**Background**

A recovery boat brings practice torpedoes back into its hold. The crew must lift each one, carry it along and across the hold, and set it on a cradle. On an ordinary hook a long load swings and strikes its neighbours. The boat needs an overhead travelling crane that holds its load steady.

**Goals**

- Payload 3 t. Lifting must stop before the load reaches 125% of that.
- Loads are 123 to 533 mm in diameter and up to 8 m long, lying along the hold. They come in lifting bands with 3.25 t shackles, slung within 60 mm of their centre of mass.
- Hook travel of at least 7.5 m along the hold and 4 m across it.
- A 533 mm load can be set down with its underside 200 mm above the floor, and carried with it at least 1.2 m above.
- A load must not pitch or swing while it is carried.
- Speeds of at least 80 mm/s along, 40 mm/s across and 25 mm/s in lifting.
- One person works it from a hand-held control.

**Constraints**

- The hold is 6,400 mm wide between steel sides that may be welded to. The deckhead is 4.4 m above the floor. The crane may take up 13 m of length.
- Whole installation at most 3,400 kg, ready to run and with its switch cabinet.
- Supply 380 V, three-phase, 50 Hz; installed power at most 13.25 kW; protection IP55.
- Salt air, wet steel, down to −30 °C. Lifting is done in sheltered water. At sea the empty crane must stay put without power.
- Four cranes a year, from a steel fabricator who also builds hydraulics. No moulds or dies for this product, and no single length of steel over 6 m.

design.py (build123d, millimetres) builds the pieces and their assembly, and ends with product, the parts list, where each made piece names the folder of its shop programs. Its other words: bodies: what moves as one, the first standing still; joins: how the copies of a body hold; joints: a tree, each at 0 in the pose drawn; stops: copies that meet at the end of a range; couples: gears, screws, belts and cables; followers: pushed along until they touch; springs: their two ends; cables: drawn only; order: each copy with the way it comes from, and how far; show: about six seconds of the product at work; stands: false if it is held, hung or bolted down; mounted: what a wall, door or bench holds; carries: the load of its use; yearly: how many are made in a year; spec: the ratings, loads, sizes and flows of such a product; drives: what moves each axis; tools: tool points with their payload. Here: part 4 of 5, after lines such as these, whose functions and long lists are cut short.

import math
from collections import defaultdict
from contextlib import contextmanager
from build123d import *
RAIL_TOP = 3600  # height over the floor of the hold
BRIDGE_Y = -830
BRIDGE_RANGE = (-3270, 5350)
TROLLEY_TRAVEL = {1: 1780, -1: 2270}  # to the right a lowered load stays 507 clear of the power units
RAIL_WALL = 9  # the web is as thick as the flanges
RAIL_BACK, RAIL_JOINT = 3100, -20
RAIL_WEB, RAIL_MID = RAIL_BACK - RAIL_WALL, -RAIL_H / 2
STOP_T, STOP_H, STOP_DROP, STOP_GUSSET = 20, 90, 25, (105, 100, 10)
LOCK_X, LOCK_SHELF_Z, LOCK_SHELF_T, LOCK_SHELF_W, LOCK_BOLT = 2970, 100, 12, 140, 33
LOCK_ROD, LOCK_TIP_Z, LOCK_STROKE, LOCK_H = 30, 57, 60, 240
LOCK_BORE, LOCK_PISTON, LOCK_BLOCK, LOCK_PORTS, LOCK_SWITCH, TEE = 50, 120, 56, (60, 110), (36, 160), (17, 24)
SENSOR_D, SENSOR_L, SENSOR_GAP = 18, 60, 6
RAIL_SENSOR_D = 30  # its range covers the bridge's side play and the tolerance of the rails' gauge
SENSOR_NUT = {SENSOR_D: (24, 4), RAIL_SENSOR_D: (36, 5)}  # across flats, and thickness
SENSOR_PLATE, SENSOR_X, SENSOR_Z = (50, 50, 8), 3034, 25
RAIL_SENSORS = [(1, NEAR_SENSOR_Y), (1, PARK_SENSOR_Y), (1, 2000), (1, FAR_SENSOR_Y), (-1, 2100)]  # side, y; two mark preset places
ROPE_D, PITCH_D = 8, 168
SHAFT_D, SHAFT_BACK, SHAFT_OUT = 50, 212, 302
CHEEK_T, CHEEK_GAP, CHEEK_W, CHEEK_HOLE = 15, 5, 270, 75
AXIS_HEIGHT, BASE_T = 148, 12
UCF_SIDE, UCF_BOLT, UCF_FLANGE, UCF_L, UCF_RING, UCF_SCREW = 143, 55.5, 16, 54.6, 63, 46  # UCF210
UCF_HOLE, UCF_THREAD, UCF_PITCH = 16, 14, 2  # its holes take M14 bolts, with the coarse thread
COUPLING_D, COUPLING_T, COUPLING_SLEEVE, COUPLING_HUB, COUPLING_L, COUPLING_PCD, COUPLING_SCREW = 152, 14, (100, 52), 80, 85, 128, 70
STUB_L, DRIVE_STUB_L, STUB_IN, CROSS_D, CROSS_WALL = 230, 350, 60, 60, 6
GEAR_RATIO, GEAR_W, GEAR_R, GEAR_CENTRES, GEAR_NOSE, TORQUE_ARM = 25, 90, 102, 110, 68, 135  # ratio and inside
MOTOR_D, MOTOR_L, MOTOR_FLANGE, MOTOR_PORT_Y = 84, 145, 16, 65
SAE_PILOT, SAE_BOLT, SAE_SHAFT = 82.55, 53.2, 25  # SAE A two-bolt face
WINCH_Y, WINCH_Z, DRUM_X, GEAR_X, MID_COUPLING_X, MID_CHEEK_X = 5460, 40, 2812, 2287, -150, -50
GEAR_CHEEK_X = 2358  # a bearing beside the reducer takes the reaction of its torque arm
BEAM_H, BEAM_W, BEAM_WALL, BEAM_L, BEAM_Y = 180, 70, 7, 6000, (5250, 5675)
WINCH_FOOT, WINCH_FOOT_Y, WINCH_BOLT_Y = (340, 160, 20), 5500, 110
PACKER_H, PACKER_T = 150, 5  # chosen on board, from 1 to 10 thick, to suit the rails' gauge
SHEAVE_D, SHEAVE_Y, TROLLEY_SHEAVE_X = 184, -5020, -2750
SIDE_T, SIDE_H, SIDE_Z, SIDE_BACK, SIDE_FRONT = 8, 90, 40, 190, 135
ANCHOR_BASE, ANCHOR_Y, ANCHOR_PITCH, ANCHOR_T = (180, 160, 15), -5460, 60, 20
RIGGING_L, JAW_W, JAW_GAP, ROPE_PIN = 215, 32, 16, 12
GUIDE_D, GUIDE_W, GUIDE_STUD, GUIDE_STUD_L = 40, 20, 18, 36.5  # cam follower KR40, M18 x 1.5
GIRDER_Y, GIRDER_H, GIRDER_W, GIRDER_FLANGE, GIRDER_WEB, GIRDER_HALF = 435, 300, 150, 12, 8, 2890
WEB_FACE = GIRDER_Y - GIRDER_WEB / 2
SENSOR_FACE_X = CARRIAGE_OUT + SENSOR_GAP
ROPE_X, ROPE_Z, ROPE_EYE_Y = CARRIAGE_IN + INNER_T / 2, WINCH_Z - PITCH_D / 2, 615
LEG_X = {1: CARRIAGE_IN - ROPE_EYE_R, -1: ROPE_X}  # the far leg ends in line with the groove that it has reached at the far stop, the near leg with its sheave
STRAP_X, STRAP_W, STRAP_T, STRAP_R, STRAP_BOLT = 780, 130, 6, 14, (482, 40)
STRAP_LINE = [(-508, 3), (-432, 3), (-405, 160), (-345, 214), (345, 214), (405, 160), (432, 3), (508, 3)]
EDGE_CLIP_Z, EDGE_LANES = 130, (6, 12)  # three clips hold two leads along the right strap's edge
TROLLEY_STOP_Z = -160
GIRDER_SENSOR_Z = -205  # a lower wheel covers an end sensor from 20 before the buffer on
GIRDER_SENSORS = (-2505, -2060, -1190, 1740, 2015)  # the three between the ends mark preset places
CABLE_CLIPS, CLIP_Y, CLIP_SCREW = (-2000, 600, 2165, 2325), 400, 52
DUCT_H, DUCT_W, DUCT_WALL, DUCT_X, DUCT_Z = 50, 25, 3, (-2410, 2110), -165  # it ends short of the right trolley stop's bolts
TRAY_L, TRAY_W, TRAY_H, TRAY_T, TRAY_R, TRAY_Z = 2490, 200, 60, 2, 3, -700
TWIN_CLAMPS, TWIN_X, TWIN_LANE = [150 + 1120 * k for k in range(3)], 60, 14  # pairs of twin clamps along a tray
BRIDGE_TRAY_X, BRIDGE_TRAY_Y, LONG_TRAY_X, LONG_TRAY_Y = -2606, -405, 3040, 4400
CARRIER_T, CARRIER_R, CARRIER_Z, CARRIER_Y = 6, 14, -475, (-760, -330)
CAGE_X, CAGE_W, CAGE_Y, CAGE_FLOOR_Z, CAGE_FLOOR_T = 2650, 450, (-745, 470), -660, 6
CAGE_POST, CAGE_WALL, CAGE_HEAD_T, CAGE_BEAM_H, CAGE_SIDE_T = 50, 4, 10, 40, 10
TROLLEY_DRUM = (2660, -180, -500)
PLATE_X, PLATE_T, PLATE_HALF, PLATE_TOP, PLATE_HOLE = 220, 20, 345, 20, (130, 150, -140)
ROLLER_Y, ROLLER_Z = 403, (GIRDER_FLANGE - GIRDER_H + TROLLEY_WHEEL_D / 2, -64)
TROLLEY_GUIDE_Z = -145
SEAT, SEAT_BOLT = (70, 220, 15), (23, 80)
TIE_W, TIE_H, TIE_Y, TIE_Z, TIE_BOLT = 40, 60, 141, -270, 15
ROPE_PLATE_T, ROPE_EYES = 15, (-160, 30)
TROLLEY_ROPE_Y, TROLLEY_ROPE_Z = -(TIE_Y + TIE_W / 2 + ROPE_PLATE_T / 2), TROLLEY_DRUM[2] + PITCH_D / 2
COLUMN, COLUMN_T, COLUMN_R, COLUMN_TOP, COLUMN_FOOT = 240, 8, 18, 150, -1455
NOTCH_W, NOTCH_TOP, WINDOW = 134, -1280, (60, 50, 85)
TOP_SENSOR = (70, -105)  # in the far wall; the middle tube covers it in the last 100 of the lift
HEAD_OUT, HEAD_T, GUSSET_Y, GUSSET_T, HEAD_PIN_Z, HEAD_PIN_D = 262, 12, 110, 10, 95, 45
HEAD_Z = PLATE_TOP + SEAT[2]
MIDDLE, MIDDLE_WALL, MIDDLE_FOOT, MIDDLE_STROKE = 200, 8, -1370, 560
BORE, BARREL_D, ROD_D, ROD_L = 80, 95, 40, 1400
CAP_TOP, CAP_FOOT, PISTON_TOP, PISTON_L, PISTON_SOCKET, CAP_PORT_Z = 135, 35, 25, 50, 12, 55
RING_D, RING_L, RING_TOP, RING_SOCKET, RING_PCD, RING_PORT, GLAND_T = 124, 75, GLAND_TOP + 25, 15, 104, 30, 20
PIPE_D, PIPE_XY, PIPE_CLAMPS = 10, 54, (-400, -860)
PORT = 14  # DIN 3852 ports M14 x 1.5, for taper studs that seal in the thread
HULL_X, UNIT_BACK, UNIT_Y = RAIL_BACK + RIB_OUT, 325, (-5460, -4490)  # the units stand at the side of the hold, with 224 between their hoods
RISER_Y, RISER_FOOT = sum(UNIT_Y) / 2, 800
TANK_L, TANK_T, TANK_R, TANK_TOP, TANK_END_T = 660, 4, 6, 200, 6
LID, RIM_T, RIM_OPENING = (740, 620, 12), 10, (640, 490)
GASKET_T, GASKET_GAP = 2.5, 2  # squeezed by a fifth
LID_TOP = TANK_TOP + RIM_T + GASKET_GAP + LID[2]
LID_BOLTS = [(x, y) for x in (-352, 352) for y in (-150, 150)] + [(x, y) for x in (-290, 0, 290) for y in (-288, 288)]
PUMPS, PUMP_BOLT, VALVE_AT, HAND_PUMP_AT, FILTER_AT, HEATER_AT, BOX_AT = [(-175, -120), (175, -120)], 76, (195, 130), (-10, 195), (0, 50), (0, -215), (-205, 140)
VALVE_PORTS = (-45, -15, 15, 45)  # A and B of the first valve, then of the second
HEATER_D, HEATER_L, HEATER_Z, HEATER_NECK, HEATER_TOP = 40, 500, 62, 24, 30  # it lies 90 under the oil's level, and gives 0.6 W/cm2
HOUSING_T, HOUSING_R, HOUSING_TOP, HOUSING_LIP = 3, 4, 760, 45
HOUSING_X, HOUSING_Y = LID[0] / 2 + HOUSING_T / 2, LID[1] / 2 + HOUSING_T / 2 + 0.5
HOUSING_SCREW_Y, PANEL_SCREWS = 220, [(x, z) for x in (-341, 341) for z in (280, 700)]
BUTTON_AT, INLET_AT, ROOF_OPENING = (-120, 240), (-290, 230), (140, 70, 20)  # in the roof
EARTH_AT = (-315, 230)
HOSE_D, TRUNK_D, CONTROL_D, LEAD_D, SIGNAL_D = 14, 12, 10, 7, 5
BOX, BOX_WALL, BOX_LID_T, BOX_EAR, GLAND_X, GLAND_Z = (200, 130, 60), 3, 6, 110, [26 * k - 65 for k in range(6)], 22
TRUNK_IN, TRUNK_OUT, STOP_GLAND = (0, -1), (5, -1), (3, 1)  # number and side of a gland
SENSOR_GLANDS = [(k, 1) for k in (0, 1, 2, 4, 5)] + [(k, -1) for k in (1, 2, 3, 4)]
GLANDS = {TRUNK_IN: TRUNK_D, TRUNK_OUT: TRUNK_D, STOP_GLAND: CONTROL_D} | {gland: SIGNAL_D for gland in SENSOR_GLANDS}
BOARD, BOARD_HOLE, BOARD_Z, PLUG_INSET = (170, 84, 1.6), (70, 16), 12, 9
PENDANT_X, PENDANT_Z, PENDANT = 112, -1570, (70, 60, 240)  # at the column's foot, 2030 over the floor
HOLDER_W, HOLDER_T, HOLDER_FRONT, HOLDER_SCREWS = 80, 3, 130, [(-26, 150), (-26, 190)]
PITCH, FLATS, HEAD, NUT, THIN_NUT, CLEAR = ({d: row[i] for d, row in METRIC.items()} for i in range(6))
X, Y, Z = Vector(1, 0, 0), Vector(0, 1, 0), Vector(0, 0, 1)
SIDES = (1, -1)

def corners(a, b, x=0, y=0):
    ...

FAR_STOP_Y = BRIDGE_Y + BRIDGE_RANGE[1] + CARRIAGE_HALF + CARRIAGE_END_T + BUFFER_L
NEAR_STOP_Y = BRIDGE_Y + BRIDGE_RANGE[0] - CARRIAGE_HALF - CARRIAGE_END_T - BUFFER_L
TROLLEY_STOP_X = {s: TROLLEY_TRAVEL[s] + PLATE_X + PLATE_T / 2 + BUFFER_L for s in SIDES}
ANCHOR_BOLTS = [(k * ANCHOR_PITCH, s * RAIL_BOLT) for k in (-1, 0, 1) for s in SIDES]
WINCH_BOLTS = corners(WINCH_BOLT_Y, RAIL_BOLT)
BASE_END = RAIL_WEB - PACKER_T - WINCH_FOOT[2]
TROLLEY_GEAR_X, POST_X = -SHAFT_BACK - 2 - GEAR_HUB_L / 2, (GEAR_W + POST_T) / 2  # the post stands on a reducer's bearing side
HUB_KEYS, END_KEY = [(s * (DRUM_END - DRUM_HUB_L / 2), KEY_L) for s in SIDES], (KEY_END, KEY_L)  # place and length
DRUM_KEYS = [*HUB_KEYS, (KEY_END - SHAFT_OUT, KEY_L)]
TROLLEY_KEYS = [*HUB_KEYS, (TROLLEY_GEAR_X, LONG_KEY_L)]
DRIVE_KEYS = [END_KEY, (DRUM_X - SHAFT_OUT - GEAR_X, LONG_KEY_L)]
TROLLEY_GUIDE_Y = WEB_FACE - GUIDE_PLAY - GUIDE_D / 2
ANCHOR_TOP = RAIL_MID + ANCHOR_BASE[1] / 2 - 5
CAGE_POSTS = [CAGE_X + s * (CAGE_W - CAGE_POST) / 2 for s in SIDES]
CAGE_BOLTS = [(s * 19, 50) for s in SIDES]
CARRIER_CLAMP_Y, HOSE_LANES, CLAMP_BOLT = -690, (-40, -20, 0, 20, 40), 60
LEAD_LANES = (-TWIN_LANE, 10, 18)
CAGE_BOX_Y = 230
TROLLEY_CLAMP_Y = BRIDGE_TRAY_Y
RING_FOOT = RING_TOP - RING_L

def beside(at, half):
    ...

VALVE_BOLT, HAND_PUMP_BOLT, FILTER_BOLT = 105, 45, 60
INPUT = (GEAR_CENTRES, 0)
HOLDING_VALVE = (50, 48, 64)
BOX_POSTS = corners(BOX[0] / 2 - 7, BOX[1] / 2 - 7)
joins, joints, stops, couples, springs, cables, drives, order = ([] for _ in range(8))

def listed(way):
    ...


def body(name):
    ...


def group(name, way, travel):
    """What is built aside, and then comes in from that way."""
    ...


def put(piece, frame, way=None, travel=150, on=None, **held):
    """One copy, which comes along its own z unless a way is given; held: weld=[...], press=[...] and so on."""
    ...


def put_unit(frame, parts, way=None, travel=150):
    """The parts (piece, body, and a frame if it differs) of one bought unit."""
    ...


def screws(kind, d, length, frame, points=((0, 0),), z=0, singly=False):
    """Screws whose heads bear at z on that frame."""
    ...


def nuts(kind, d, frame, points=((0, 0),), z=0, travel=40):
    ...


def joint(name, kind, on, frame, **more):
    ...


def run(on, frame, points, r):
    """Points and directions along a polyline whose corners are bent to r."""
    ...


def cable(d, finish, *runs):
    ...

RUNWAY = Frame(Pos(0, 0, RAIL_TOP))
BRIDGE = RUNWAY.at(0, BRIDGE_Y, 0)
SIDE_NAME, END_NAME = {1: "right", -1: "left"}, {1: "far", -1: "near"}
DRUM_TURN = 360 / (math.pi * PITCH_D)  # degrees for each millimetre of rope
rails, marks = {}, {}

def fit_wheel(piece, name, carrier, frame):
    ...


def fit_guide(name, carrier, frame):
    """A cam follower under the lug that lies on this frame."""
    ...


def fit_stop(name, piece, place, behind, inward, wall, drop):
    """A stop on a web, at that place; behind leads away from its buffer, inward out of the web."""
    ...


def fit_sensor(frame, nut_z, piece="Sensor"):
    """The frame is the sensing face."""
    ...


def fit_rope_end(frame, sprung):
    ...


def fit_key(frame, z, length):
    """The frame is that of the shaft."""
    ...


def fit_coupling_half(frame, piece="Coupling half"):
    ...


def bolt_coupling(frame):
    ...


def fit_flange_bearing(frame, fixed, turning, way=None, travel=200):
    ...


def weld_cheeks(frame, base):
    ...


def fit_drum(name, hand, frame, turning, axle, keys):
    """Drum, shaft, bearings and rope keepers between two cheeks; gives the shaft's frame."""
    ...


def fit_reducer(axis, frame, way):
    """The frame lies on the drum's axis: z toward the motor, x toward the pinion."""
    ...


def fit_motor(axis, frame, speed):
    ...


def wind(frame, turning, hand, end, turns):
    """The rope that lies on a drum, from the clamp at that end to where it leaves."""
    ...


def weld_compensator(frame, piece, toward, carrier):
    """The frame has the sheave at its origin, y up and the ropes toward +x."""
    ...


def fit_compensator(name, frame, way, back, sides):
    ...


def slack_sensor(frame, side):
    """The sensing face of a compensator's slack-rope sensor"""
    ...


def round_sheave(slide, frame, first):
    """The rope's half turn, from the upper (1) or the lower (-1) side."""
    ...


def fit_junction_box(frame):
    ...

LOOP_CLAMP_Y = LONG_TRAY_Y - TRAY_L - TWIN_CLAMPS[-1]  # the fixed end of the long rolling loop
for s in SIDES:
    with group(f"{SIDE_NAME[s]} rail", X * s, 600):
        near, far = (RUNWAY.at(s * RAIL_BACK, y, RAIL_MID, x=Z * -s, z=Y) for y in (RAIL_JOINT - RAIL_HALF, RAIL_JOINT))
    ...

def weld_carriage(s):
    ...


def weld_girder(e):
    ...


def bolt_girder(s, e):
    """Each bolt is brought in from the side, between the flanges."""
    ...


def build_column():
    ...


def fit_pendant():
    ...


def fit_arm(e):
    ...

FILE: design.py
def build_trolley():
    build_column()
    for s in SIDES:
        with group(f"{SIDE_NAME[s]} trolley plate", X * s, 200):
            side = marks["trolley plate", s] = put("Trolley plate", BRIDGE.at(s * PLATE_X, 0, 0, x=Y, y=Z))
            put("Column seat", BRIDGE.at(s * PLATE_X, 0, PLATE_TOP + SEAT[2] / 2), weld=[side])
            wheels = {(e, level): BRIDGE.at(s * PLATE_X, e * ROLLER_Y, z, z=Y * e) for e in SIDES for level, z in zip(("lower", "upper"), ROLLER_Z)}
            guides = {e: BRIDGE.at(s * PLATE_X, e * TROLLEY_GUIDE_Y, TROLLEY_GUIDE_Z, x=Y * e) for e in SIDES}
            for frame in wheels.values():
                put("Stub axle", frame, weld=[side])
            for e in SIDES:
                put("Trolley guide lug", guides[e], Y * e, weld=[side])
            for e in SIDES:
                fit_guide(f"{END_NAME[e]} {SIDE_NAME[s]} trolley guide", "trolley", guides[e])
            for (e, level), frame in wheels.items():
                fit_wheel("Trolley wheel", f"{END_NAME[e]} {SIDE_NAME[s]} {level} trolley wheel", "trolley", frame)
        screws("Cap screw", 12, 25, BRIDGE, corners(*SEAT_BOLT, s * PLATE_X), HEAD_Z + HEAD_T)
        if s > 0:
            put("Trolley tie", BRIDGE.at(0, TIE_Y, TIE_Z, x=Y, z=X), -X, 400)
            with group("rope tie", -X, 420):
                tie = put("Trolley tie", BRIDGE.at(0, -TIE_Y, TIE_Z, x=Y, z=X))
                put("Rope plate", BRIDGE.at(0, TROLLEY_ROPE_Y, 0, x=X, y=Z), weld=[tie])
                for e, x in zip((-1, 1), ROPE_EYES):
                    fit_rope_end(BRIDGE.at(x, TROLLEY_ROPE_Y, TROLLEY_ROPE_Z, x=X * e, z=-Y), sprung=e > 0)
        screws("Cap screw", 12, 40, BRIDGE.at(s * (PLATE_X + PLATE_T / 2), 0, TIE_Z, x=Y, z=X * s), corners(TIE_Y, TIE_BOLT))
    for e in SIDES:
        fit_arm(e)
    fit_pendant()


def build_cage():
    floor = put("Cage floor", BRIDGE.at(CAGE_X, 0, CAGE_FLOOR_Z - CAGE_FLOOR_T / 2))
    for x in CAGE_POSTS:
        put("Cage beam", BRIDGE.at(x, CAGE_Y[0], CAGE_FLOOR_Z - CAGE_FLOOR_T - CAGE_BEAM_H, x=-X, z=Y), -Z, weld=[floor])
    base = put("Trolley winch base", TROLLEY_WINCH.at(0, 0, -AXIS_HEIGHT - BASE_T / 2), weld=[floor])
    weld_cheeks(TROLLEY_WINCH, base)
    gear = TROLLEY_WINCH.at(TROLLEY_GEAR_X, 0, 0, x=Y, z=-X)
    put("Torque post", TROLLEY_WINCH.at(TROLLEY_GEAR_X + POST_X, -TORQUE_ARM, 0, x=Y, y=Z), Z, weld=[base])
    for e in SIDES:
        posts = [put("Cage post", BRIDGE.at(x, e * GIRDER_Y, CAGE_FLOOR_Z), weld=[floor]) for x in CAGE_POSTS]
        put("Cage side", BRIDGE.at(CAGE_X, e * (GIRDER_Y + (CAGE_POST + CAGE_SIDE_T) / 2), CAGE_FLOOR_Z, x=X, y=Z), Z, weld=[floor, *posts])
        for x, post in zip(CAGE_POSTS, posts):
            put("Cage head", BRIDGE.at(x, e * GIRDER_Y, -GIRDER_H - CAGE_HEAD_T / 2, x=X * e), weld=[post])
    joint("trolley drum", "hinge", "bridge", TROLLEY_WINCH.at(z=X))
    fit_drum("trolley drum", -1, TROLLEY_WINCH, "trolley drum", "Trolley shaft", TROLLEY_KEYS)
    fit_reducer("trolley", gear, -Y)
    marks["trolley motor"] = fit_motor("trolley", gear, 50)
    fit_junction_box(CAGE_BOX)


# ---- the bridge, which is run into the rails from their near end
TROLLEY_WINCH = BRIDGE.at(*TROLLEY_DRUM, x=Y)
TROLLEY_SHEAVE = BRIDGE.at(TROLLEY_SHEAVE_X, TROLLEY_ROPE_Y, TROLLEY_DRUM[2], x=X, y=Z)
CAGE_BOX = BRIDGE.at(CAGE_X, CAGE_BOX_Y, CAGE_FLOOR_Z, x=Y)

POCKET = BRIDGE.at(PENDANT_X, (COLUMN + HOLDER_W) / 2, PENDANT_Z)
TOP_SENSOR_FACE = BRIDGE.at(TOP_SENSOR[0], MIDDLE / 2 + SENSOR_GAP, TOP_SENSOR[1], z=Y)
STRAP_EDGE = STRAP_X - STRAP_W / 2
with body("bridge"), group("bridge", -Y, 6800):
    with body("trolley"), group("trolley", X, 0):
        build_trolley()
    for e in SIDES:
        with group(f"{END_NAME[e]} girder", Y * e, 500):
            weld_girder(e)
    for s in SIDES:
        with group(f"{SIDE_NAME[s]} carriage", X * s, 400):
            weld_carriage(s)
        for e in SIDES:
            bolt_girder(s, e)
    for e in SIDES:
        for s in SIDES:
            web = BRIDGE.at(s * TROLLEY_STOP_X[s], e * WEB_FACE, TROLLEY_STOP_Z)
            buffer = fit_stop(f"{END_NAME[e]} {SIDE_NAME[s]} trolley stop", "Trolley stop", web, X * s, Y * -e, GIRDER_WEB, 0)
            if e > 0:
                stops.append({"joint": "trolley", "at": s * TROLLEY_TRAVEL[s], "between": [marks["trolley plate", s], buffer]})
    for s in SIDES:
        marks["strap", s] = put("Strap", BRIDGE.at(s * STRAP_X, 0, 0, x=Y, y=Z), Z)
        screws("Bolt", 10, 16, BRIDGE, corners(STRAP_BOLT[1], STRAP_BOLT[0], s * STRAP_X), STRAP_T)
    for a, b in ((1, 2), (3, 4), (5, 6)):  # the near leg, the crown and the far leg
        start, end = Vector(STRAP_EDGE, *STRAP_LINE[a]), Vector(STRAP_EDGE, *STRAP_LINE[b])
        share = (EDGE_CLIP_Z - start.Z) / (end.Z - start.Z) if end.Z != start.Z else 0.5
        put("Edge clip", BRIDGE.at(*(start + (end - start) * share), x=X, y=(end - start).normalized()), -X, 30, clamp=[marks["strap", 1]])
    with group("cage", -Z, 500):
        build_cage()
    for x in CAGE_POSTS:
        for e in SIDES:
            screws("Bolt", 12, 25, BRIDGE.at(x, e * GIRDER_Y, -GIRDER_H - CAGE_HEAD_T, x=X * -e, z=-Z), CAGE_BOLTS)

# ---- stops, locks, sensors and compensators on the rails
RAIL_SHEAVE = {s: RUNWAY.at(s * ROPE_X, SHEAVE_Y, WINCH_Z, x=Y, y=Z) for s in SIDES}
LOCKS = {s: BRIDGE.at(s * LOCK_X, 0, LOCK_SHELF_Z + LOCK_SHELF_T, x=X * s) for s in SIDES}
for s in SIDES:
    for e, y, at in ((1, FAR_STOP_Y, BRIDGE_RANGE[1]), (-1, NEAR_STOP_Y, BRIDGE_RANGE[0])):
        buffer = fit_stop(f"{END_NAME[e]} {SIDE_NAME[s]} rail stop", "Rail stop", RUNWAY.at(s * RAIL_WEB, y, RAIL_MID), Y * e, X * -s, RAIL_WALL, STOP_DROP)
        if s > 0:
            stops.append({"joint": "bridge", "at": at, "between": [marks["carriage end", s, e], buffer]})
    lock = LOCKS[s]
    name = joint(f"{SIDE_NAME[s]} lock", "slide", "runway", lock.at(z=-Z), range=[0, LOCK_STROKE])
    # The ring between 50 and 30 lifts the rod with 6 kN at 5 MPa, and with 12 kN at 10.
    drives.append({"joint": name, "by": put_unit(lock, [("Lock cylinder", "runway"), ("Lock rod", name)]), "rated": 6000, "peak": 12000, "speed": 20, "brake": True})
    screws("Cap screw", 10, 25, lock, corners(LOCK_BOLT, LOCK_BOLT), 14)
    for z in LOCK_PORTS if s > 0 else ():
        put("Hose tee", lock.at(LOCK_BLOCK, 0, z), X, 30)
    web = RUNWAY.at(s * RAIL_WEB, ANCHOR_Y, RAIL_MID, x=Y, z=X * -s)
    with group(f"{SIDE_NAME[s]} compensator", -Y, 1000):
        base = put("Anchor base", web.at(0, 0, ANCHOR_BASE[2] / 2))
        arm = put("Anchor arm", RUNWAY.at(s * (RAIL_WEB - ANCHOR_BASE[2]), ANCHOR_Y, ANCHOR_TOP - ANCHOR_T / 2, x=X * s, y=Y), X * -s, weld=[base])
        back, sides, _ = weld_compensator(RAIL_SHEAVE[s], "Rail abutment", -1, arm)
        marks["slide", s] = fit_compensator(SIDE_NAME[s], RAIL_SHEAVE[s], Z, back, sides)
        fit_sensor(slack_sensor(RAIL_SHEAVE[s], s), SIDE_T)
    screws("Bolt", 12, 40, web.at(0, 0, -RAIL_WALL, z=-Z), ANCHOR_BOLTS)
    nuts("Nut", 12, web, ANCHOR_BOLTS, ANCHOR_BASE[2], 20)
for s, y in RAIL_SENSORS:
    fit_sensor(RUNWAY.at(s * SENSOR_FACE_X, y, SENSOR_Z, z=X * s), SENSOR_X - SENSOR_FACE_X + SENSOR_PLATE[2] / 2, "Rail sensor")

# ---- the bridge winch, which is slid into the rails from their far end
WINCH = RUNWAY.at(0, WINCH_Y, WINCH_Z)
DRUMS = {s: WINCH.at(s * DRUM_X, 0, 0, x=X * s) for s in SIDES}
DRUM_HAND, COUPLING_X = {1: -1, -1: 1}, DRUM_X - SHAFT_OUT
joint("bridge drum", "hinge", "runway", DRUMS[1].at(z=X))
with group("winch", Y, 700):
    deck = WINCH.at(0, 0, -AXIS_HEIGHT - BASE_T / 2)
    bases = [put("Right winch base", deck)]
    beam_z = WINCH_Z - AXIS_HEIGHT - BASE_T - BEAM_H / 2
    beams = [put("Winch beam", RUNWAY.at(-BEAM_L / 2, y, beam_z, x=Z * -e, z=X), -Z, weld=bases[:1]) for e, y in zip(SIDES, BEAM_Y)]
    bases.append(put("Left winch base", deck.at(x=-X, y=Y), Z, weld=beams))
    middle = put("Middle winch base", deck.at(MID_CHEEK_X, sum(BEAM_Y) / 2 - WINCH_Y, 0), weld=beams)
    for x, base in ((MID_CHEEK_X, middle), (GEAR_CHEEK_X, bases[0])):
        put("Middle cheek", WINCH.at(x, 0, 0, x=Y, y=Z), Z, weld=[base])
    put("Torque post", WINCH.at(GEAR_X + POST_X, TORQUE_ARM, 0, x=Y, y=Z), Z, weld=bases[:1])
    for s, base in zip(SIDES, bases):
        put("Winch foot", RUNWAY.at(s * (BASE_END + WINCH_FOOT[2] / 2), WINCH_FOOT_Y, RAIL_MID, x=Y, y=Z), X * s, weld=[base])
        weld_cheeks(DRUMS[s], base)
    for s in SIDES:
        shaft = fit_drum(f"{SIDE_NAME[s]} drum", DRUM_HAND[s], DRUMS[s], "bridge drum", "Drum shaft", DRUM_KEYS)
        with body("bridge drum"):
            fit_coupling_half(shaft.at(0, 0, -SHAFT_OUT))
    gear = WINCH.at(GEAR_X, 0, 0, x=-Y, z=-X)
    mid_bearing, gear_bearing = (WINCH.at(x + CHEEK_T / 2, 0, 0, x=Y, y=Z) for x in (MID_CHEEK_X, GEAR_CHEEK_X))
    for s in SIDES:
        with group(f"{SIDE_NAME[s]} cross shaft", Z, 300):
            ends = [WINCH.at(MID_COUPLING_X, 0, 0, x=Z, z=X * s), WINCH.at(s * COUPLING_X, 0, 0, x=Z, z=X * -s)]
            with body("bridge drum"):
                tube = put(f"{SIDE_NAME[s].title()} cross shaft", ends[0].at(0, 0, STUB_L - STUB_IN))
                for end, piece in zip(ends, ("Shaft stub", "Drive stub" if s > 0 else "Shaft stub")):
                    put(piece, end, end.way(-Z), 80, weld=[tube])
                if s > 0:
                    fit_key(ends[1], *DRIVE_KEYS[1])
            if s > 0:
                fit_flange_bearing(mid_bearing, "runway", "bridge drum", -X)
                fit_reducer("bridge", gear, X)
                fit_flange_bearing(gear_bearing, "runway", "bridge drum")
            with body("bridge drum"):
                for end in ends:
                    fit_key(end, *END_KEY)
                    fit_coupling_half(end, "Coupling half" if s > 0 else "Rigid coupling half")
    for bearing in (mid_bearing, gear_bearing):
        screws("Bolt", UCF_THREAD, 30, bearing, corners(UCF_BOLT, UCF_BOLT), UCF_FLANGE, singly=True)
    with body("bridge drum"):
        for x, s in ((COUPLING_X, 1), (-COUPLING_X, 1), (MID_COUPLING_X, -1)):
            bolt_coupling(WINCH.at(x, 0, 0, x=Z, z=X * s))
    marks["bridge motor"] = fit_motor("bridge", gear, 100)
for s in SIDES:
    put("Winch packer", RUNWAY.at(s * (RAIL_WEB - PACKER_T / 2), WINCH_FOOT_Y, RAIL_MID, x=Y, y=Z), Y, WINCH_FOOT[0] + 30)
    screws("Bolt", 16, 30, RUNWAY.at(s * RAIL_BACK, WINCH_FOOT_Y, RAIL_MID, x=Y, z=X * s), WINCH_BOLTS)
couples[:0] = [{"follows": f"{axis} drum", "drive": axis, "ratio": round(DRUM_TURN, 5), "cable": True} for axis in ("bridge", "trolley")]

# ---- the two power units: the first works the bridge and the locks, the second the trolley and the hoist
UNITS = [RUNWAY.at(HULL_X - UNIT_BACK, y, -RAIL_TOP, x=Y) for y in UNIT_Y]
riser = put("Riser", RUNWAY.at(HULL_X, RISER_Y, RISER_FOOT - RAIL_TOP, x=Y), -Z, 100)
for number, unit in enumerate(UNITS, 1):
    with group(f"power unit {number}", -X, 700):
        shell = put("Tank shell", unit.at(x=Y, y=Z))
        ends = [put("Tank end", unit.at(s * (TANK_L + TANK_END_T) / 2, 0, 0, x=Y, y=Z), unit.way(X * s), weld=[shell]) for s in SIDES]
        put("Tank rim", unit.at(0, 0, TANK_TOP + RIM_T / 2), weld=[shell, *ends])
        put("Tank gasket", unit.at(0, 0, TANK_TOP + RIM_T + GASKET_GAP / 2))
        lid = unit.at(0, 0, LID_TOP)
        with group(f"lid {number}", Z, 250):
            put("Tank lid", lid.at(0, 0, -LID[2] / 2))
            put("Oil heater", lid.at(*HEATER_AT, -LID[2]), -Z, 60)
            put("Heater nut", lid.at(*HEATER_AT, 0), travel=40)
        screws("Bolt", 8, 25, lid, LID_BOLTS)
        for at in PUMPS:
            put("Pump set", lid.at(*at, 0), travel=200)
            screws("Cap screw", 12, 30, lid, corners(PUMP_BOLT, PUMP_BOLT, *at), 14)
        for piece, at, half in (("Valve bank", VALVE_AT, VALVE_BOLT), ("Hand pump", HAND_PUMP_AT, HAND_PUMP_BOLT), ("Return filter", FILTER_AT, FILTER_BOLT)):
            put(piece, lid.at(*at, 0), travel=200)
            screws("Cap screw", 10, 25, lid, beside(at, half), 12)
        put("Earth lug", lid.at(*EARTH_AT, 0), travel=20)
        screws("Cap screw", 6, 10, lid, [EARTH_AT], 1)
        fit_junction_box(lid.at(*BOX_AT, 0))
        with group(f"housing {number}", Z, 600):
            housing = put("Unit housing", unit)
            put("Unit roof", unit.at(0, 0, HOUSING_TOP + HOUSING_T / 2), weld=[housing])
            put("Roof grommet", unit.at(*VALVE_AT, HOUSING_TOP), travel=20)
            for x, z in PANEL_SCREWS:
                put("Clinch nut M5", unit.at(x, HOUSING_Y - HOUSING_T / 2, z, z=-Y), travel=10, press=[housing])
            for piece, at in (("Stop button", BUTTON_AT), ("Supply inlet", INLET_AT)):
                wall = unit.at(*at, HOUSING_TOP + HOUSING_T)
                put(piece, wall, travel=60)
                put(piece + " nut", wall.at(0, 0, -HOUSING_T, z=-Z), travel=60)
        for s in SIDES:
            screws("Cap screw", 5, 12, unit.at(s * (HOUSING_X + HOUSING_T / 2), 0, LID_TOP - LID[2] / 2, z=X * s), beside((0, 0), HOUSING_SCREW_Y))
        put("Unit panel", unit.at(0, HOUSING_Y + HOUSING_T, 0, x=X, y=Z), -X)
        for x, z in PANEL_SCREWS:
            screws("Cap screw", 5, 10, unit.at(x, HOUSING_Y + 1.5 * HOUSING_T, z, z=Y))

# ---- ropes: each drum winds one leg in as it pays the other out, and three turns of each leg always stay on it
def rope(turns, on, *rest):
    start = turns[-1][1]
    cable(ROPE_D, "zinc steel", turns[:-1], [[on, start, listed((Vector(*rest[0][1]) - Vector(*start)).normalized())]], rest)


for s in SIDES:
    far, near = (BRIDGE.point(s * LEG_X[e], e * (ROPE_EYE_Y + RIGGING_L), ROPE_Z) for e in SIDES)
    rope(wind(DRUMS[s], "bridge drum", DRUM_HAND[s], -1, 9.5), "runway", ["bridge", far, listed(-Y)])
    rope(wind(DRUMS[s], "bridge drum", DRUM_HAND[s], 1, 14), "runway", *round_sheave(marks["slide", s], RAIL_SHEAVE[s], 1), ["bridge", near, listed(Y)])
left, right = (BRIDGE.point(x + s * RIGGING_L, TROLLEY_ROPE_Y, TROLLEY_ROPE_Z) for s, x in zip((-1, 1), ROPE_EYES))
rope(wind(TROLLEY_WINCH, "trolley drum", -1, -1, 8), "bridge", ["trolley", right, listed(-X)])
rope(wind(TROLLEY_WINCH, "trolley drum", -1, 1, 13.5), "bridge", *round_sheave(marks["trolley slide"], TROLLEY_SHEAVE, -1), ["trolley", left, listed(X)])

# ---------------------------------------------------------------- hoses and cables
# The switchgear cabinet is left out: its cables end at the keyed inlet of each power unit.
# 380 V 3~ 50 Hz from the cabinet's contactors, 27.6 A in all: on each unit two pump motors of 6.6 A and a heater of 0.6 A, on 4 x 1.5 mm2.
# 24 V 10 A from the cabinet's supply: its proportional drivers feed each unit's four solenoids (1.3 A each) straight from the inlet, and the sensors are fused at 1 A on each terminal board.
#   unit 1's board: stop button 1, five rail sensors (two ends, two preset places, the parking place), two slack-rope sensors, and each lock's "in" and "out" switch;
#   unit 2's board: stop button 2, and the trunk to the bridge, whose 24 V passes this board's fuse;
#   the bridge's board: five girder sensors, the slack-rope sensor, the hoist's top sensor, its pressure transducer, and the pendant with its stop button.
# One board serves all three boxes, so some of its sockets stay empty in each, and their glands are plugged.
# Stop: each of the three buttons latches, and has two positively opening contacts. These lie in series in two loops, which a linked plug closes at the last board.
# The cabinet's two-channel safety relay watches both loops for a break or a short between them, drops the pump contactors and the valve drivers, and must be reset by hand.
# The cabinet also holds the motors' and heaters' breakers, the earth-leakage trip and, in its door, the locks' switch.
# Interlocks: the bridge moves only while both locks report "out". An end sensor stays covered up to the buffer, and bars that direction.
# To park, the bridge creeps toward the far end and is stopped as the cam's edge switches the parking sensor on. Only that stop frees the locks to go in, and any further travel bars them again.
# Slack rope stops that winch. The pressure transducer sends 4 to 20 mA down its one line into a 100 ohm input of the cabinet, which has two thresholds.
# A lift stops at 110%; in the last 100, where the top sensor is on, the hoist creeps, the arms are cammed home and it stops at 12.5 MPa.
# Earth: the inlet's shell and a lead of its own earth each unit's hood and lid; motors and heaters have an earth core, the trunk (20 cores) an earthed screen.
# The pendant's lead ends in 5 m of coiled cord, which is drawn straight
# The rolling loops run in energy chains, and ties hold the lines in the riser and the ribs' windows: only the lines are drawn
# Oil: unit 1's first valve works both locks, whose ports are teed together, A to lower and B to lift; its second works the bridge motor. Unit 2 feeds the trolley motor and the hoist.
# Each brake opens from its motor's shuttle valve, and shuts by its springs. The holding valve keeps the hoist up, and the burst valve in the loaded port shuts if the pipe between them breaks.
HOSE, WIRE = "black rubber", "grey plastic"
HOSE_R, TRUNK_R, CONTROL_R, WIRE_R, LOOP_R = 45, 36, 30, 22, (CARRIER_Z + 15 - TRAY_Z - TRAY_T - HOSE_D / 2) / 2
LOWER_RUN, UPPER_RUN = TRAY_Z + TRAY_T + HOSE_D / 2, CARRIER_Z + 15
CLAMPED_RUN, LAST_CLAMP_X = TRAY_Z + TRAY_T + 15, BRIDGE_TRAY_X + TRAY_L + TWIN_CLAMPS[0] - 30
LONG_LANES, BRIDGE_LANES = [LONG_TRAY_X + x for x in HOSE_LANES], [TROLLEY_CLAMP_Y + y for y in HOSE_LANES]
TWIN_LANES = [BRIDGE_TRAY_Y - TWIN_X + y for y in LEAD_LANES] + [BRIDGE_TRAY_Y + TWIN_X + e * TWIN_LANE for e in (-1, 1)]
LONG_LOOP_Y, BRIDGE_LOOP_X = 1400, -1350  # where the hoses roll over in their trays
RISER_X, ROOF_RUN = HULL_X - TRAY_T - 9, RISER_FOOT + 80 - RAIL_TOP
RISER_HOSES, RISER_WIRES, RISER_TRUNK = [RISER_Y - 37 + 16 * k for k in range(8)], [RISER_Y - 93 + 5.5 * k for k in range(9)], RISER_Y + 90
RIB_HOSES = [(RAIL_BACK + 31, -130), (RAIL_BACK + 31, -155), (RAIL_BACK + 50, -155), (RAIL_BACK + 69, -155)]
RIB_WIRES, RIB_WIRE_Z = [RAIL_BACK + 28 + 5.5 * k for k in range(9)], -60
BEAM_RUN = WINCH_Z - AXIS_HEIGHT - BASE_T - BEAM_H + BEAM_WALL + 8


def inside(frame, *points):
    """Points of that frame as the runway sees them."""
    return [tuple(Vector(*frame.point(*p)) - Z * RAIL_TOP) for p in points]


def gland(box, which, out):
    """From a socket out through its gland; the sensors' sockets stand at the board's edge, the others further in."""
    k, side = which
    socket = BOARD[1] / 2 + (1 if which in SENSOR_GLANDS else -5)
    return inside(box, (GLAND_X[k], side * socket, GLAND_Z), (GLAND_X[k], side * out, GLAND_Z))


def close_loops(on, box):
    """The link in the plug that closes the stop loops."""
    x, y = GLAND_X[TRUNK_OUT[0]], PLUG_INSET - BOARD[1] / 2
    cable(2, WIRE, run(on, box, [(x - 7, y, GLAND_Z), (x - 7, y, GLAND_Z + 18), (x + 7, y, GLAND_Z + 18), (x + 7, y, GLAND_Z)], 6))


def on_bridge(points):
    return [(x, y - BRIDGE_Y, z) for x, y, z in points]


def to_riser(points, lane, z=ROOF_RUN):
    x, y, _ = points[-1]
    return [*points, (x, y, z), (RISER_X - 130, lane, z), (RISER_X, lane, z)]


def valve_hose(unit, k, lane):
    return to_riser(inside(unit, (VALVE_AT[0] + VALVE_PORTS[k], VALVE_AT[1], LID_TOP + 150)), lane)


def unit_wire(unit, which, k, lane, over):
    """Up from that gland, across under the roof at y = over, and out through the roof's opening."""
    x, y, slot, z = BOX_AT[0] + GLAND_X[which[0]], BOX_AT[1] + which[1] * 125, VALVE_AT[0] - 45 + 11 * k, 600 - 10 * k
    corners_ = [(x, y, z), *[(x, over, z)] * (y != over), (slot, over, z), (slot, VALVE_AT[1] + 22, z)]
    return to_riser(gland(unit.at(*BOX_AT, LID_TOP), which, 125) + inside(unit, *corners_), lane, ROOF_RUN + 40)


def along_rail(points, x, z):
    lane = points[-1][1]
    return [*points, (RISER_X, lane, -450), (x, lane, -280), (x, lane, z)]


def long_loop(points, x, r):
    """Over the tray's wall, along it through the fixed clamp, and back to the hose carrier."""
    lane = points[-1][1]
    clamped = [(x, LOOP_CLAMP_Y + y, z) for y, z in ((-200, LOWER_RUN), (-30, CLAMPED_RUN), (30, CLAMPED_RUN))]
    down = [*points, (RISER_X, lane, -560), (x, lane, -560), (x, lane, LOWER_RUN), *clamped]
    loop = [down[-1], (x, LONG_LOOP_Y, LOWER_RUN), (x, LONG_LOOP_Y, UPPER_RUN), (x, LONG_LOOP_Y - LOOP_R - 50, UPPER_RUN)]
    return run("runway", RUNWAY, down, r) + run("runway", RUNWAY, loop, LOOP_R)[1:]


def from_carrier(x, y, *points):
    return [(x, CARRIER_CLAMP_Y + 100, UPPER_RUN), (x, y, UPPER_RUN), *points]


def bridge_loop(k):
    y = BRIDGE_LANES[k]
    loop = [(LAST_CLAMP_X, TWIN_LANES[k], CLAMPED_RUN), (BRIDGE_LOOP_X, y, LOWER_RUN), (BRIDGE_LOOP_X, y, UPPER_RUN), (BRIDGE_LOOP_X + LOOP_R + 50, y, UPPER_RUN)]
    return run("bridge", BRIDGE, loop, LOOP_R)[1:]


def from_trolley_clamp(y, x, *points):
    return [(-60, y, UPPER_RUN), (x - 85, y, UPPER_RUN), (x, y + 85, UPPER_RUN), *points]


# ---- inside the power units
for unit in UNITS:
    lid, box = unit.at(0, 0, LID_TOP), unit.at(*BOX_AT, LID_TOP)
    (vx, vy), (ix, iy), ceiling = VALVE_AT, INLET_AT, HOUSING_TOP - LID_TOP + HOUSING_T
    cable(HOSE_D, HOSE, run("runway", lid, [(PUMPS[0][0], PUMPS[0][1] + 45, -115), (PUMPS[0][0], vy - 15, -115), (vx + 10, vy - 15, -115), (vx + 10, vy - 15, 0)], HOSE_R))
    cable(HOSE_D, HOSE, run("runway", lid, [(vx - 15, PUMPS[1][1] + 45, -85), (vx - 15, vy, -85), (vx - 15, vy, 0)], HOSE_R))
    cable(HOSE_D, HOSE, run("runway", lid, [(vx - 88, vy - 35, 40), (FILTER_AT[0] + 41, FILTER_AT[1] + 17, 40)], HOSE_R))
    cable(HOSE_D, HOSE, run("runway", lid, [(HAND_PUMP_AT[0] + 27, HAND_PUMP_AT[1] - 9, 40), (vx - 88, vy + 25, 40)], HOSE_R))
    for (x, y), dx, z in zip(PUMPS, (-8, 8), (450, 470)):
        cable(CONTROL_D, WIRE, run("runway", lid, [(ix + dx, iy - 10, ceiling - 25), (ix + dx, iy - 10, z), (x, y + 110, z), (x, y + 110, 290)], CONTROL_R))
    cable(LEAD_D, WIRE, run("runway", lid, [(ix + 8, iy + 10, ceiling - 25), (ix + 8, iy + 10, 430), (0, 100, 430), (*HEATER_AT, 430), (*HEATER_AT, HEATER_TOP)], WIRE_R))
    cable(4, "green plastic", run("runway", lid, [(ix, iy, ceiling - 25), (ix, iy, 490), (EARTH_AT[0] - 13.5, iy, 490), (EARTH_AT[0] - 13.5, iy, 12)], 13))
    cable(LEAD_D, WIRE, run("runway", lid, [(ix + 16, iy, ceiling - 25), (ix + 16, iy, 240), (vx - 135, vy + 90, 240), (vx - 135, vy + 90, 95), (vx - 105, vy + 90, 95)], WIRE_R))
    for which, r, rest in ((TRUNK_IN, TRUNK_R, [(ix - 8, iy + 10, 200), (ix - 8, iy + 10, ceiling - 25)]), (STOP_GLAND, CONTROL_R, [(*BUTTON_AT, 180), (*BUTTON_AT, ceiling - 45)])):
        up = (BOX_AT[0] + GLAND_X[which[0]], BOX_AT[1] + which[1] * 125, rest[0][2])
        cable(GLANDS[which], WIRE, run("runway", RUNWAY, gland(box, which, 125) + inside(lid, up, *rest), r))
close_loops("runway", UNITS[0].at(*BOX_AT, LID_TOP))

# ---- from the first unit through the ribs' windows to the locks, the winch and the sensors
BEHIND_RAIL, TEE_X = RAIL_BACK + 12, LOCK_X + LOCK_BLOCK + TEE[0]


def up_to_lock(k, s, e):
    """From hose k's lane to the height of its port, on side s and at end e of the lock."""
    (x, z), y, port = RIB_HOSES[k], BRIDGE_Y + e * (230 - 30 * k), LOCK_SHELF_Z + LOCK_SHELF_T + LOCK_PORTS[1 - k]
    return [(s * x, y + e * 140, z), (s * BEHIND_RAIL, y + e * 70, z), (s * BEHIND_RAIL, y, z), (s * BEHIND_RAIL, y, port)], port


for k, (x, z) in enumerate(RIB_HOSES):
    start = along_rail(valve_hose(UNITS[0], k, RISER_HOSES[k]), x, z)
    if k < 2:  # A and B: to the right lock's tee, and from it through the winch's beam to the left lock
        (near, port), (far, _), (left, _), cross = up_to_lock(k, 1, -1), up_to_lock(k, 1, 1), up_to_lock(k, -1, 1), BEAM_Y[0] + 58 - 17 * k
        tee = {e: [(TEE_X, BRIDGE_Y + e * 90, port), (TEE_X, BRIDGE_Y + e * TEE[1], port)] for e in SIDES}
        across = [(x, cross, z), (x, cross, BEAM_RUN), (-x, cross, BEAM_RUN), (-x, cross, z)]
        cable(HOSE_D, HOSE, run("runway", RUNWAY, start + near + tee[-1], HOSE_R))
        cable(HOSE_D, HOSE, run("runway", RUNWAY, (far + tee[1])[::-1] + across + left + [(-BEHIND_RAIL, BRIDGE_Y, port), (-LOCK_X - LOCK_BLOCK, BRIDGE_Y, port)], HOSE_R))
    else:
        port = max if k == 2 else min
        px, py, pz = port(inside(marks["bridge motor"], *[(e * 15, MOTOR_PORT_Y, MOTOR_L + 15) for e in SIDES]), key=lambda p: p[1])
        cable(HOSE_D, HOSE, run("runway", RUNWAY, start + [(x, py, z), (x, py, -260), (px - 70, py, -260), (px - 70, py, pz), (px, py, pz)], HOSE_R))
switches = {s: inside(LOCKS[s], (0, LOCK_SWITCH[0], LOCK_SWITCH[1] + 40), (0, *LOCK_SWITCH)) for s in SIDES}
slack = {s: inside(slack_sensor(RAIL_SHEAVE[s], s), (0, 0, SENSOR_L)) for s in SIDES}
marked = [[(s * (SENSOR_FACE_X + SENSOR_L), y, SENSOR_Z)] for s, y in RAIL_SENSORS]
ends = [switches[1], slack[1], *marked, switches[-1], slack[-1]]  # the first and the last socket but one take two signals
for k, (end, x, which) in enumerate(zip(ends, RIB_WIRES, SENSOR_GLANDS)):
    s, (_, y, z) = 1 if end[0][0] > 0 else -1, end[0]
    rest = [(s * x, y, RIB_WIRE_Z), (s * x, y, z), *end]
    if s < 0:
        cross, out = BEAM_Y[0] + 12 + 6 * (len(ends) - 1 - k), HULL_X - 12
        rest[:0] = [(x, cross - 300, RIB_WIRE_Z), (out, cross, RIB_WIRE_Z), (out, cross, BEAM_RUN - 4), (-x, cross, BEAM_RUN - 4), (-x, cross, RIB_WIRE_Z)]
    lead = unit_wire(UNITS[0], which, k, RISER_WIRES[k], BOX_AT[1] + (125 if which[1] > 0 else 65))
    cable(SIGNAL_D, WIRE, run("runway", RUNWAY, along_rail(lead, x, RIB_WIRE_Z) + rest, WIRE_R))

# ---- from the second unit through the long tray to the bridge, and through the bridge's tray to the trolley
ports = sorted(on_bridge(inside(marks["trolley motor"], *[(e * 15, MOTOR_PORT_Y, MOTOR_L + 15) for e in SIDES])), reverse=True)
for k, x in enumerate(LONG_LANES[:4]):
    fixed, y = long_loop(valve_hose(UNITS[1], k, RISER_HOSES[4 + k]), x, HOSE_R), CARRIER_Y[0] - 45 - 20 * k
    if k < 2:
        px, py, pz = ports[k]
        cable(HOSE_D, HOSE, fixed, run("bridge", BRIDGE, from_carrier(x, y, (px, y, pz), (px, py, pz)), HOSE_R))
    else:
        side, lane, up, across = CAGE_X - CAGE_W / 2 - 10 - 20 * k, TWIN_LANES[6 - k], 106 + 20 * k, 20 * k - 50
        bridge = from_carrier(x, y, (side, y, UPPER_RUN), (side, lane, -570), (side, lane, CLAMPED_RUN), (LAST_CLAMP_X, lane, CLAMPED_RUN))
        trolley = from_trolley_clamp(BRIDGE_LANES[6 - k], up, (up, across, UPPER_RUN), (up, across, WINDOW[2]), (BARREL_D / 2 + HOLDING_VALVE[0], across, WINDOW[2]))
        cable(HOSE_D, HOSE, fixed, run("bridge", BRIDGE, bridge, HOSE_R), bridge_loop(6 - k), run("trolley", BRIDGE, trolley, HOSE_R))
cable(PIPE_D, "zinc steel", run("trolley", BRIDGE, [(PIPE_XY, HOLDING_VALVE[1] / 2, 60), (PIPE_XY, PIPE_XY, 60), (PIPE_XY, PIPE_XY, RING_FOOT + RING_PORT + 22)], 30))


def cage_gland(which, out):
    return on_bridge(gland(CAGE_BOX, which, out))


GLAND_RUN, CAGE_EAST, y = CAGE_FLOOR_Z + GLAND_Z, CAGE_X + CAGE_W / 2 + 20, CARRIER_Y[0] - 125
cable(TRUNK_D, WIRE, long_loop(unit_wire(UNITS[1], TRUNK_OUT, 1, RISER_TRUNK, BOX_AT[1] + 125), LONG_LANES[4], TRUNK_R),
      run("bridge", BRIDGE, from_carrier(LONG_LANES[4], y, (CAGE_EAST, y, UPPER_RUN), (CAGE_EAST, y, GLAND_RUN), *cage_gland(TRUNK_IN, CAGE_EAST - CAGE_X)[::-1]), TRUNK_R))
close_loops("bridge", CAGE_BOX)

# ---- from the bridge's box to the sensors, the pressure transducer and the pendant
OVER_FLANGE, ON_FLANGE, DUCT_Y, LEAD_R = GIRDER_Y + GIRDER_W / 2 + 15, 3.5, -GIRDER_Y - GIRDER_WEB / 2 - DUCT_W + 6, 16


def into_duct(k):
    """From the box's gland k past the drum and the near girder."""
    start = cage_gland((k, 1), 150 + 7 * k)
    x, y, down, raised, z = start[-1][0], CAGE_POST / 2 + 7 - GIRDER_Y + 7 * k, CAGE_X - CAGE_W / 2 - 13 - 7 * k, GLAND_RUN + 50, DUCT_Z + 7 * (k - 1)
    return start + [(x, -200, GLAND_RUN), (x, -300, raised), (x, y, raised), (down, y, raised), (down, -OVER_FLANGE, raised), (down, -OVER_FLANGE, z), (DUCT_X[1] + 30, DUCT_Y, z)]


def over_strap(k):
    lead, x = into_duct(k), STRAP_EDGE - EDGE_LANES[k - 1]
    z = lead[-1][2]
    return lead + [(x, DUCT_Y, z), (x, -OVER_FLANGE, z), (x, -OVER_FLANGE, 12), *[(x, y, z + 0.5 * (z < STRAP_T)) for y, z in STRAP_LINE[1:-1]], (x - 60, CLIP_Y - 12 + 8 * k, ON_FLANGE)]


def past_cage(k):
    start = cage_gland((k, -1), 147 - 8 * k)
    return start + [(start[-1][0], CAGE_BOX_Y + 150, GLAND_RUN), (start[-1][0], OVER_FLANGE, CAGE_FLOOR_Z + 220)]


for k, (x, lead) in enumerate(zip(GIRDER_SENSORS, (past_cage(2), over_strap(1), over_strap(2), past_cage(3), past_cage(4)))):
    lane, up = CLIP_Y - 12 + 8 * (k - (k > 2)), lead[-1][0]  # the lead that leaves the flange first lies outermost
    lead += [(up, OVER_FLANGE, 12), (up, lane, ON_FLANGE)] * (up > STRAP_X) + [(x, lane, ON_FLANGE), (x, OVER_FLANGE, 12)]
    cable(SIGNAL_D, WIRE, run("bridge", BRIDGE, lead + [(x, OVER_FLANGE, GIRDER_SENSOR_Z), (x, WEB_FACE - 2 + SENSOR_L, GIRDER_SENSOR_Z)], LEAD_R))
(sx, sy, sz), = on_bridge(inside(slack_sensor(TROLLEY_SHEAVE, 1), (0, 0, SENSOR_L)))
lead, end = into_duct(0), 20 - GIRDER_HALF
z = lead[-1][2]
cable(SIGNAL_D, WIRE, run("bridge", BRIDGE, lead + [(DUCT_X[0] - 50, DUCT_Y, z), (end, -OVER_FLANGE, z), (end, -OVER_FLANGE, sz), (sx, sy - 80, sz), (sx, sy, sz)], LEAD_R))
switch, over, behind = BARREL_D / 2 + HOLDING_VALVE[0] / 2 + 4, COLUMN_TOP + 10, COLUMN / 2 + 95
(pendant,), (top,) = on_bridge(inside(POCKET, (0, 0, PENDANT[2] + 18))), on_bridge(inside(TOP_SENSOR_FACE, (0, 0, SENSOR_L)))
ends = [[(197, 60, UPPER_RUN), (197, 60, -515), (*pendant[:2], -625), pendant],
        [(187, behind, UPPER_RUN), (187, behind, top[2]), (top[0], behind, top[2]), top],
        [(179, -26, UPPER_RUN), (179, -26, -100), (170, -26, -20), (170, -26, over), (switch, 0, over), (switch, 0, CAP_PORT_Z + HOLDING_VALVE[2] + 6)]]
for k, (which, r, rest) in enumerate(zip((STOP_GLAND, (4, 1), (5, 1)), (CONTROL_R, WIRE_R, WIRE_R), ends)):
    start, y, lane = cage_gland(which, 174 + 9 * k), 9 * k - 394, TWIN_LANES[k]
    bridge = start + [(start[-1][0], y, GLAND_RUN), (2400, y, GLAND_RUN), (2330, lane, CLAMPED_RUN), (LAST_CLAMP_X, lane, CLAMPED_RUN)]
    cable(GLANDS[which], WIRE, run("bridge", BRIDGE, bridge, r), bridge_loop(k), run("trolley", BRIDGE, from_trolley_clamp(BRIDGE_LANES[k], rest[0][0], *rest), r))

# ---------------------------------------------------------------- the list of pieces
S355, S235, C45, CRMO, BRONZE = "structural steel S355", "mild steel S235", "steel C45", "alloy steel 42CrMo4", "phosphor bronze"
GREY, DARK, GREEN, ZINC = "#d4d6d8 paint", "#4a4c4e paint", "#4a7f22 paint", "zinc steel"

MADE = {
    (S355, GREY): ["Far rail", "Near rail", "Rail track", "Splice plate", "Rail rib", "Long tray hanger", "Lock shelf", "Lock gusset", "Sensor plate", "Winch beam", "Right winch base", "Left winch base",
                   "Middle winch base", "Winch foot", "Winch packer", "Winch cheek", "Middle cheek", "Torque post", "Left cross shaft", "Right cross shaft", "Compensator side", "Compensator front",
                   "Rail abutment", "Bridge abutment", "Abutment rib", "Anchor base", "Anchor arm", "Near web", "Far web", "Near top flange", "Far top flange", "Bottom flange", "Girder end", "Strap",
                   "Tray hanger", "Tray tab", "Tray brace", "Hose carrier", "Cage floor", "Cage beam", "Cage side", "Trolley winch base"],
    (S355, DARK): ["Stop base", "Stop gusset", "Rail stop", "Trolley stop", "Lock socket", "Right hand drum", "Left hand drum", "Drum end", "Shaft stub", "Drive stub", "Stub axle", "Bridge guide lug",
                   "Trolley guide lug", "Slide cheek", "Slide block", "Carriage inner plate", "Rope lug", "Carriage outer plate", "Carriage deck", "Carriage end", "Cage post", "Cage head",
                   "Trolley plate", "Column seat", "Trolley tie", "Rope plate", "Trolley hose arm", "Fork", "Yoke"],
    (S355, GREEN): ["Column half", "Far column half", "Roller ramp", "Head base", "Head gusset", "Pad doubler", "Lock ear", "Middle tube", "Inner tube", "Foot lug", "Cylinder barrel", "Cylinder cap", "Cylinder ring",
                    "Arm bracket", "Arm lug", "Arm tube", "Arm cap", "Root cheek", "Root hood", "Root web", "Horn plate", "Horn", "Right horn", "Roller lug", "Head spacer"],
    (S355, ZINC): ["Drum spacer", "Rope keeper", "End washer", "Sheave spacer", "Spring cup", "Duct cleat"],
    (S235, GREY): ["Riser", "Cable duct", "Tank shell", "Tank end", "Tank rim", "Tank lid"],
    ("aluminium 5754", GREY): ["Tray", "Unit housing", "Unit roof", "Unit panel"],
    (S235, GREEN): ["Pendant holder", "Pendant floor"],
    (C45, ZINC): ["Drum shaft", "Trolley shaft"],
    (C45, "steel"): ["Piston"],
    (C45, DARK): ["Sheave"],
    (CRMO, DARK): ["Bridge wheel", "Trolley wheel"],
    (CRMO, ZINC): ["Sheave axle", "Fork pin", "Yoke pin"],
    (CRMO, GREEN): ["Head pin", "Arm pin", "Roller pin", "Limiter pin"],
    (BRONZE, "bronze"): ["Upper pad", "Lower pad", "Narrow pad", "Side pad", "Arm bush", "Fork spacer", "Stop roller", "Cylinder gland"],
    ("hardened shaft steel", "chrome"): ["Piston rod"],
    ("stainless steel 316", "stainless steel"): ["Pad shim", "Narrow shim", "Side shim"],
    ("acetal (POM)", "#4a7f22 plastic"): ["Load roller"],
    ("spring steel", "black paint"): ["Compensator spring"],
    ("rubber NBR", "black rubber"): ["Tank gasket"],
    ("FR4", "green"): ["Terminal board"],
}
STANDARD = {"Bolt": "ISO4017", "Cap screw": "ISO4762", "Countersunk screw": "ISO10642", "Set screw": "ISO4026", "Pan screw": "ISO7045", "Nut": "ISO4032", "Thin nut": "ISO4035",
            "Lock nut": "ISO7040", "Clinch nut": "CLINCH"}


def thread(male, d, start, end, pitch=None):
    return {"male": male, "d": d, "pitch": pitch or PITCH[d], "from": list(start), "to": list(end)}


def unit(name, grams, finish=DARK, material="steel", **more):
    return {"bought": name, "grams": grams, "finish": finish, "material": material, **more}


ROLLER_BEARING, FLANGE_BEARING, CAM_FOLLOWER = "sealed double-row cylindrical roller bearing SL04 5006 PP, 30 x 55 x 34", "flange bearing unit UCF210", "cam follower KR40 PP"
REDUCER = "shaft-mounted two-stage helical gearbox reducer 25:1, 1500 N m, hollow shaft 50"
BRAKE = "multi-disc brake 150 N m, spring-applied, released at 2 MPa, SAE A"
MOTOR = "orbital hydraulic motor 50 cc, 93 N m at 14 MPa, SAE A, with counterbalance, relief and shuttle valves"
LOCK = "double-acting hydraulic lock cylinder 50/30 x 60, with pilot check valves and two end switches 24 V, PNP"
COUPLING_THREAD = thread(False, 8, (-COUPLING_HUB / 2, 0, COUPLING_SCREW), (-SHAFT_D / 2, 0, COUPLING_SCREW))
BOX_NAME = "junction box 200 x 130 x 66, IP66, with twelve cable glands"
BOUGHT = {
    "Bearing inner ring": unit(ROLLER_BEARING, 160, "steel"),
    "Bearing outer ring": unit(ROLLER_BEARING, 190, "steel"),
    "Flange bearing": unit(FLANGE_BEARING, 1650, material="cast iron"),
    "Flange bearing ring": unit(FLANGE_BEARING, 800, "steel", threads=[thread(False, 8, (0, UCF_RING / 2, UCF_SCREW), (0, SHAFT_D / 2, UCF_SCREW))]),
    "Coupling half": unit("half of a flanged gear coupling, 1600 N m, bore 50", 4300, threads=[COUPLING_THREAD]),
    "Rigid coupling half": unit("rigid half of a flanged gear coupling, 1600 N m, bore 50", 3450, threads=[COUPLING_THREAD]),
    "Guide stud": unit(CAM_FOLLOWER, 150, "steel", threads=[thread(True, GUIDE_STUD, (0, 0, 19 - GUIDE_STUD_L), (0, 0, -GUIDE_STUD_L), 1.5)]),
    "Guide roller": unit(CAM_FOLLOWER, 100, "steel"),
    "Guide nut": unit("nut ISO 8673 M18 x 1.5", 49, ZINC, threads=[thread(False, GUIDE_STUD, (0, 0, 0), (0, 0, NUT[GUIDE_STUD]), 1.5)]),
    "Reducer case": unit(REDUCER, 16000, material="cast iron", threads=[thread(False, 12, (x, 0, GEAR_W / 2), (x, 0, GEAR_W / 2 - 22)) for x, _ in beside(INPUT, SAE_BOLT)]),
    "Reducer hub": unit(REDUCER, 7200, "steel"),
    "Reducer pinion": unit(REDUCER, 450, "steel"),
    "Brake case": unit(BRAKE, 6200, material="cast iron"),
    "Brake discs": unit(BRAKE, 1300, "steel"),
    "Motor case": unit(MOTOR, 7200, material="cast iron"),
    "Motor shaft": unit(MOTOR, 1100, "steel"),
    "Lock cylinder": unit(LOCK, 6000, threads=[thread(False, PORT, (LOCK_BLOCK, 0, z), (LOCK_BLOCK - 15, 0, z)) for z in LOCK_PORTS]),
    "Lock rod": unit(LOCK, 1300, "chrome"),
    "Hose tee": unit("branch tee fitting M14 x 1.5 for two hoses", 110, ZINC, threads=[thread(True, PORT, (0, 0, 0), (-12, 0, 0))]),
    "Rope clamp": unit("drum clamp for 8 mm wire rope", 50, ZINC),
    "Rigging screw": unit("galvanised rigging screw M12, jaw and swage, for 8 mm wire rope, 45 kN", 600, ZINC),
    "Spring anchor": unit("galvanised spring-loaded rope anchor, jaw and swage, for 8 mm wire rope, 45 kN, 40 mm of take-up under 2.5 kN", 1200, ZINC),
    "Buffer": unit("rubber buffer 80 x 80 with M12 stud", 600, "black rubber", "rubber", threads=[thread(True, 12, (0, 0, 0), (0, 0, -18))]),
    "Sensor": unit("inductive proximity sensor M18 x 1, range 12 mm, 24 V, PNP, IP68", 70, "stainless steel", threads=[thread(True, SENSOR_D, (0, 0, 0), (0, 0, SENSOR_L - 10))]),
    "Sensor nut": unit("lock nut M18 x 1 of the proximity sensor", 8, "stainless steel", threads=[thread(False, SENSOR_D, (0, 0, 0), (0, 0, 4))]),
    "Rail sensor": unit("inductive proximity sensor M30 x 1.5, range 22 mm, 24 V, PNP, IP68", 160, "stainless steel", threads=[thread(True, RAIL_SENSOR_D, (0, 0, 0), (0, 0, SENSOR_L - 10))]),
    "Rail sensor nut": unit("lock nut M30 x 1.5 of the proximity sensor", 16, "stainless steel", threads=[thread(False, RAIL_SENSOR_D, (0, 0, 0), (0, 0, SENSOR_NUT[RAIL_SENSOR_D][1]))]),
    "Rod end": unit("heavy rod end ISO 12240-4 K 25, alloy steel, M24 x 2, 208 kN", 650, ZINC, threads=[thread(True, 24, (0, 0, 40), (0, 0, 94))]),
    "Rod end nut": {"bought": "ISO4035 M24x2"},
    "Holding valve": unit("counterbalance valve 25 MPa, with a 4 MPa relief on the lowering side and a two-wire pressure transducer 25 MPa, 24 V, 4 to 20 mA", 1200, ZINC, threads=[thread(True, PORT, (0, 0, 0), (-12, 0, 0))]),
    "Port elbow": unit("elbow fitting M14 x 1.5 for 10 mm pipe, with a burst valve that shuts at 15 l/min", 110, ZINC, threads=[thread(True, PORT, (0, 0, 0), (-12, 0, 0))]),
    "Pipe clamp": unit("band clamp for a 10 mm pipe on a 95 mm cylinder", 120, "stainless steel"),
    "Hose clamp": unit("hose clamp block, 4 x 14 and 12 mm", 90, "black plastic", "PA6"),
    "Trolley clamp": unit("hose clamp block, 2 x 14, 10 and 2 x 5 mm", 90, "black plastic", "PA6"),
    "Lead clamp": unit("twin pipe clamp DIN 3015-3 with inserts for cables of 10 and 2 x 5 mm", 45, "black plastic", "PA6"),
    "Edge clip": unit("screw-on edge clip for 6 mm plate, for 2 x 5 mm cables", 60, "black plastic", "PA6"),
    "Twin clamp": unit("twin pipe clamp DIN 3015-3, 2 x 14 mm", 40, "black plastic", "PA6"),
    "Cable clip": unit("cable saddle, 4 x 5 mm", 20, "black plastic", "PA6"),
    "Tray washer": unit("insulating washer 6.6 x 14 x 1.5", 0.2, "black plastic", "PA6"),
    "Pendant": unit("pendant control, six buttons and a latching two-channel emergency stop, 24 V, IP65", 700, "yellow plastic", "ABS"),
    "Junction box": unit(BOX_NAME, 750, "grey paint", "aluminium", threads=[thread(False, 4, (*at, BOX[2]), (*at, BOX[2] - 14)) for at in BOX_POSTS]
                         + [thread(False, 3, (*at, BOARD_Z), (*at, BOARD_Z - 8)) for at in corners(*BOARD_HOLE)]),
    "Junction box lid": unit("clear lid of the " + BOX_NAME, 180, "clear", "PC"),
    "Pump set": unit("motor 3 kW, 380 V, 6.6 A, IP55, with gear pump 6.3 cc, 25 MPa", 38000, "blue paint"),
    "Valve bank": unit("valve bank: two proportional valves ISO 4401-03, 24 V, with relief and check valves", 15000, ZINC),
    "Hand pump": unit("hand pump 12 cc, 25 MPa, 150 N on its lever", 3200),
    "Return filter": unit("return filter 10 micron, 40 l/min, with filler, breather and dipstick", 1400, material="aluminium"),
    "Oil heater": unit("immersion heater for oil 380 V 400 W, 0.6 W/cm2, with thermostat and thermal fuse", 2200, "stainless steel", threads=[thread(True, HEATER_NECK, (0, 0, 0), (0, 0, LID[2] + HEATER_TOP))]),
    "Heater nut": {"bought": "ISO4035 M24x2"},
    "Stop button": unit("latching emergency stop button 22 mm, two positively opening contacts, 24 V, IP66", 80, "red plastic", "PA6", threads=[{"male": True, "d": 21.6, "pitch": 1, "from": [0, 0, 0], "to": [0, 0, -14]}]),
    "Stop button nut": unit("lock nut of the emergency stop button", 5, "black plastic", "PA6", threads=[{"male": False, "d": 21.6, "pitch": 1, "from": [0, 0, 0], "to": [0, 0, 6]}]),
    "Supply inlet": unit("keyed panel connector, 42 poles, 400 V 16 A, IP67", 300, material="aluminium", threads=[{"male": True, "d": 49.6, "pitch": 1.5, "from": [0, 0, 0], "to": [0, 0, -14]}]),
    "Supply inlet nut": unit("lock nut of the panel connector", 30, ZINC, threads=[{"male": False, "d": 49.6, "pitch": 1.5, "from": [0, 0, 0], "to": [0, 0, 6]}]),
    "Key": unit("parallel key DIN 6885 A 14 x 9 x 80", 76, "steel"),
    "Long key": unit("parallel key DIN 6885 A 14 x 9 x 110", 106, "steel"),
    "Head shim": unit("support washer DIN 988 45 x 55 x 2.5", 15, "stainless steel"),
    "Bore circlip": unit("circlip DIN 472 55 x 2", 9, "blackened steel", "spring steel", flexible=True),
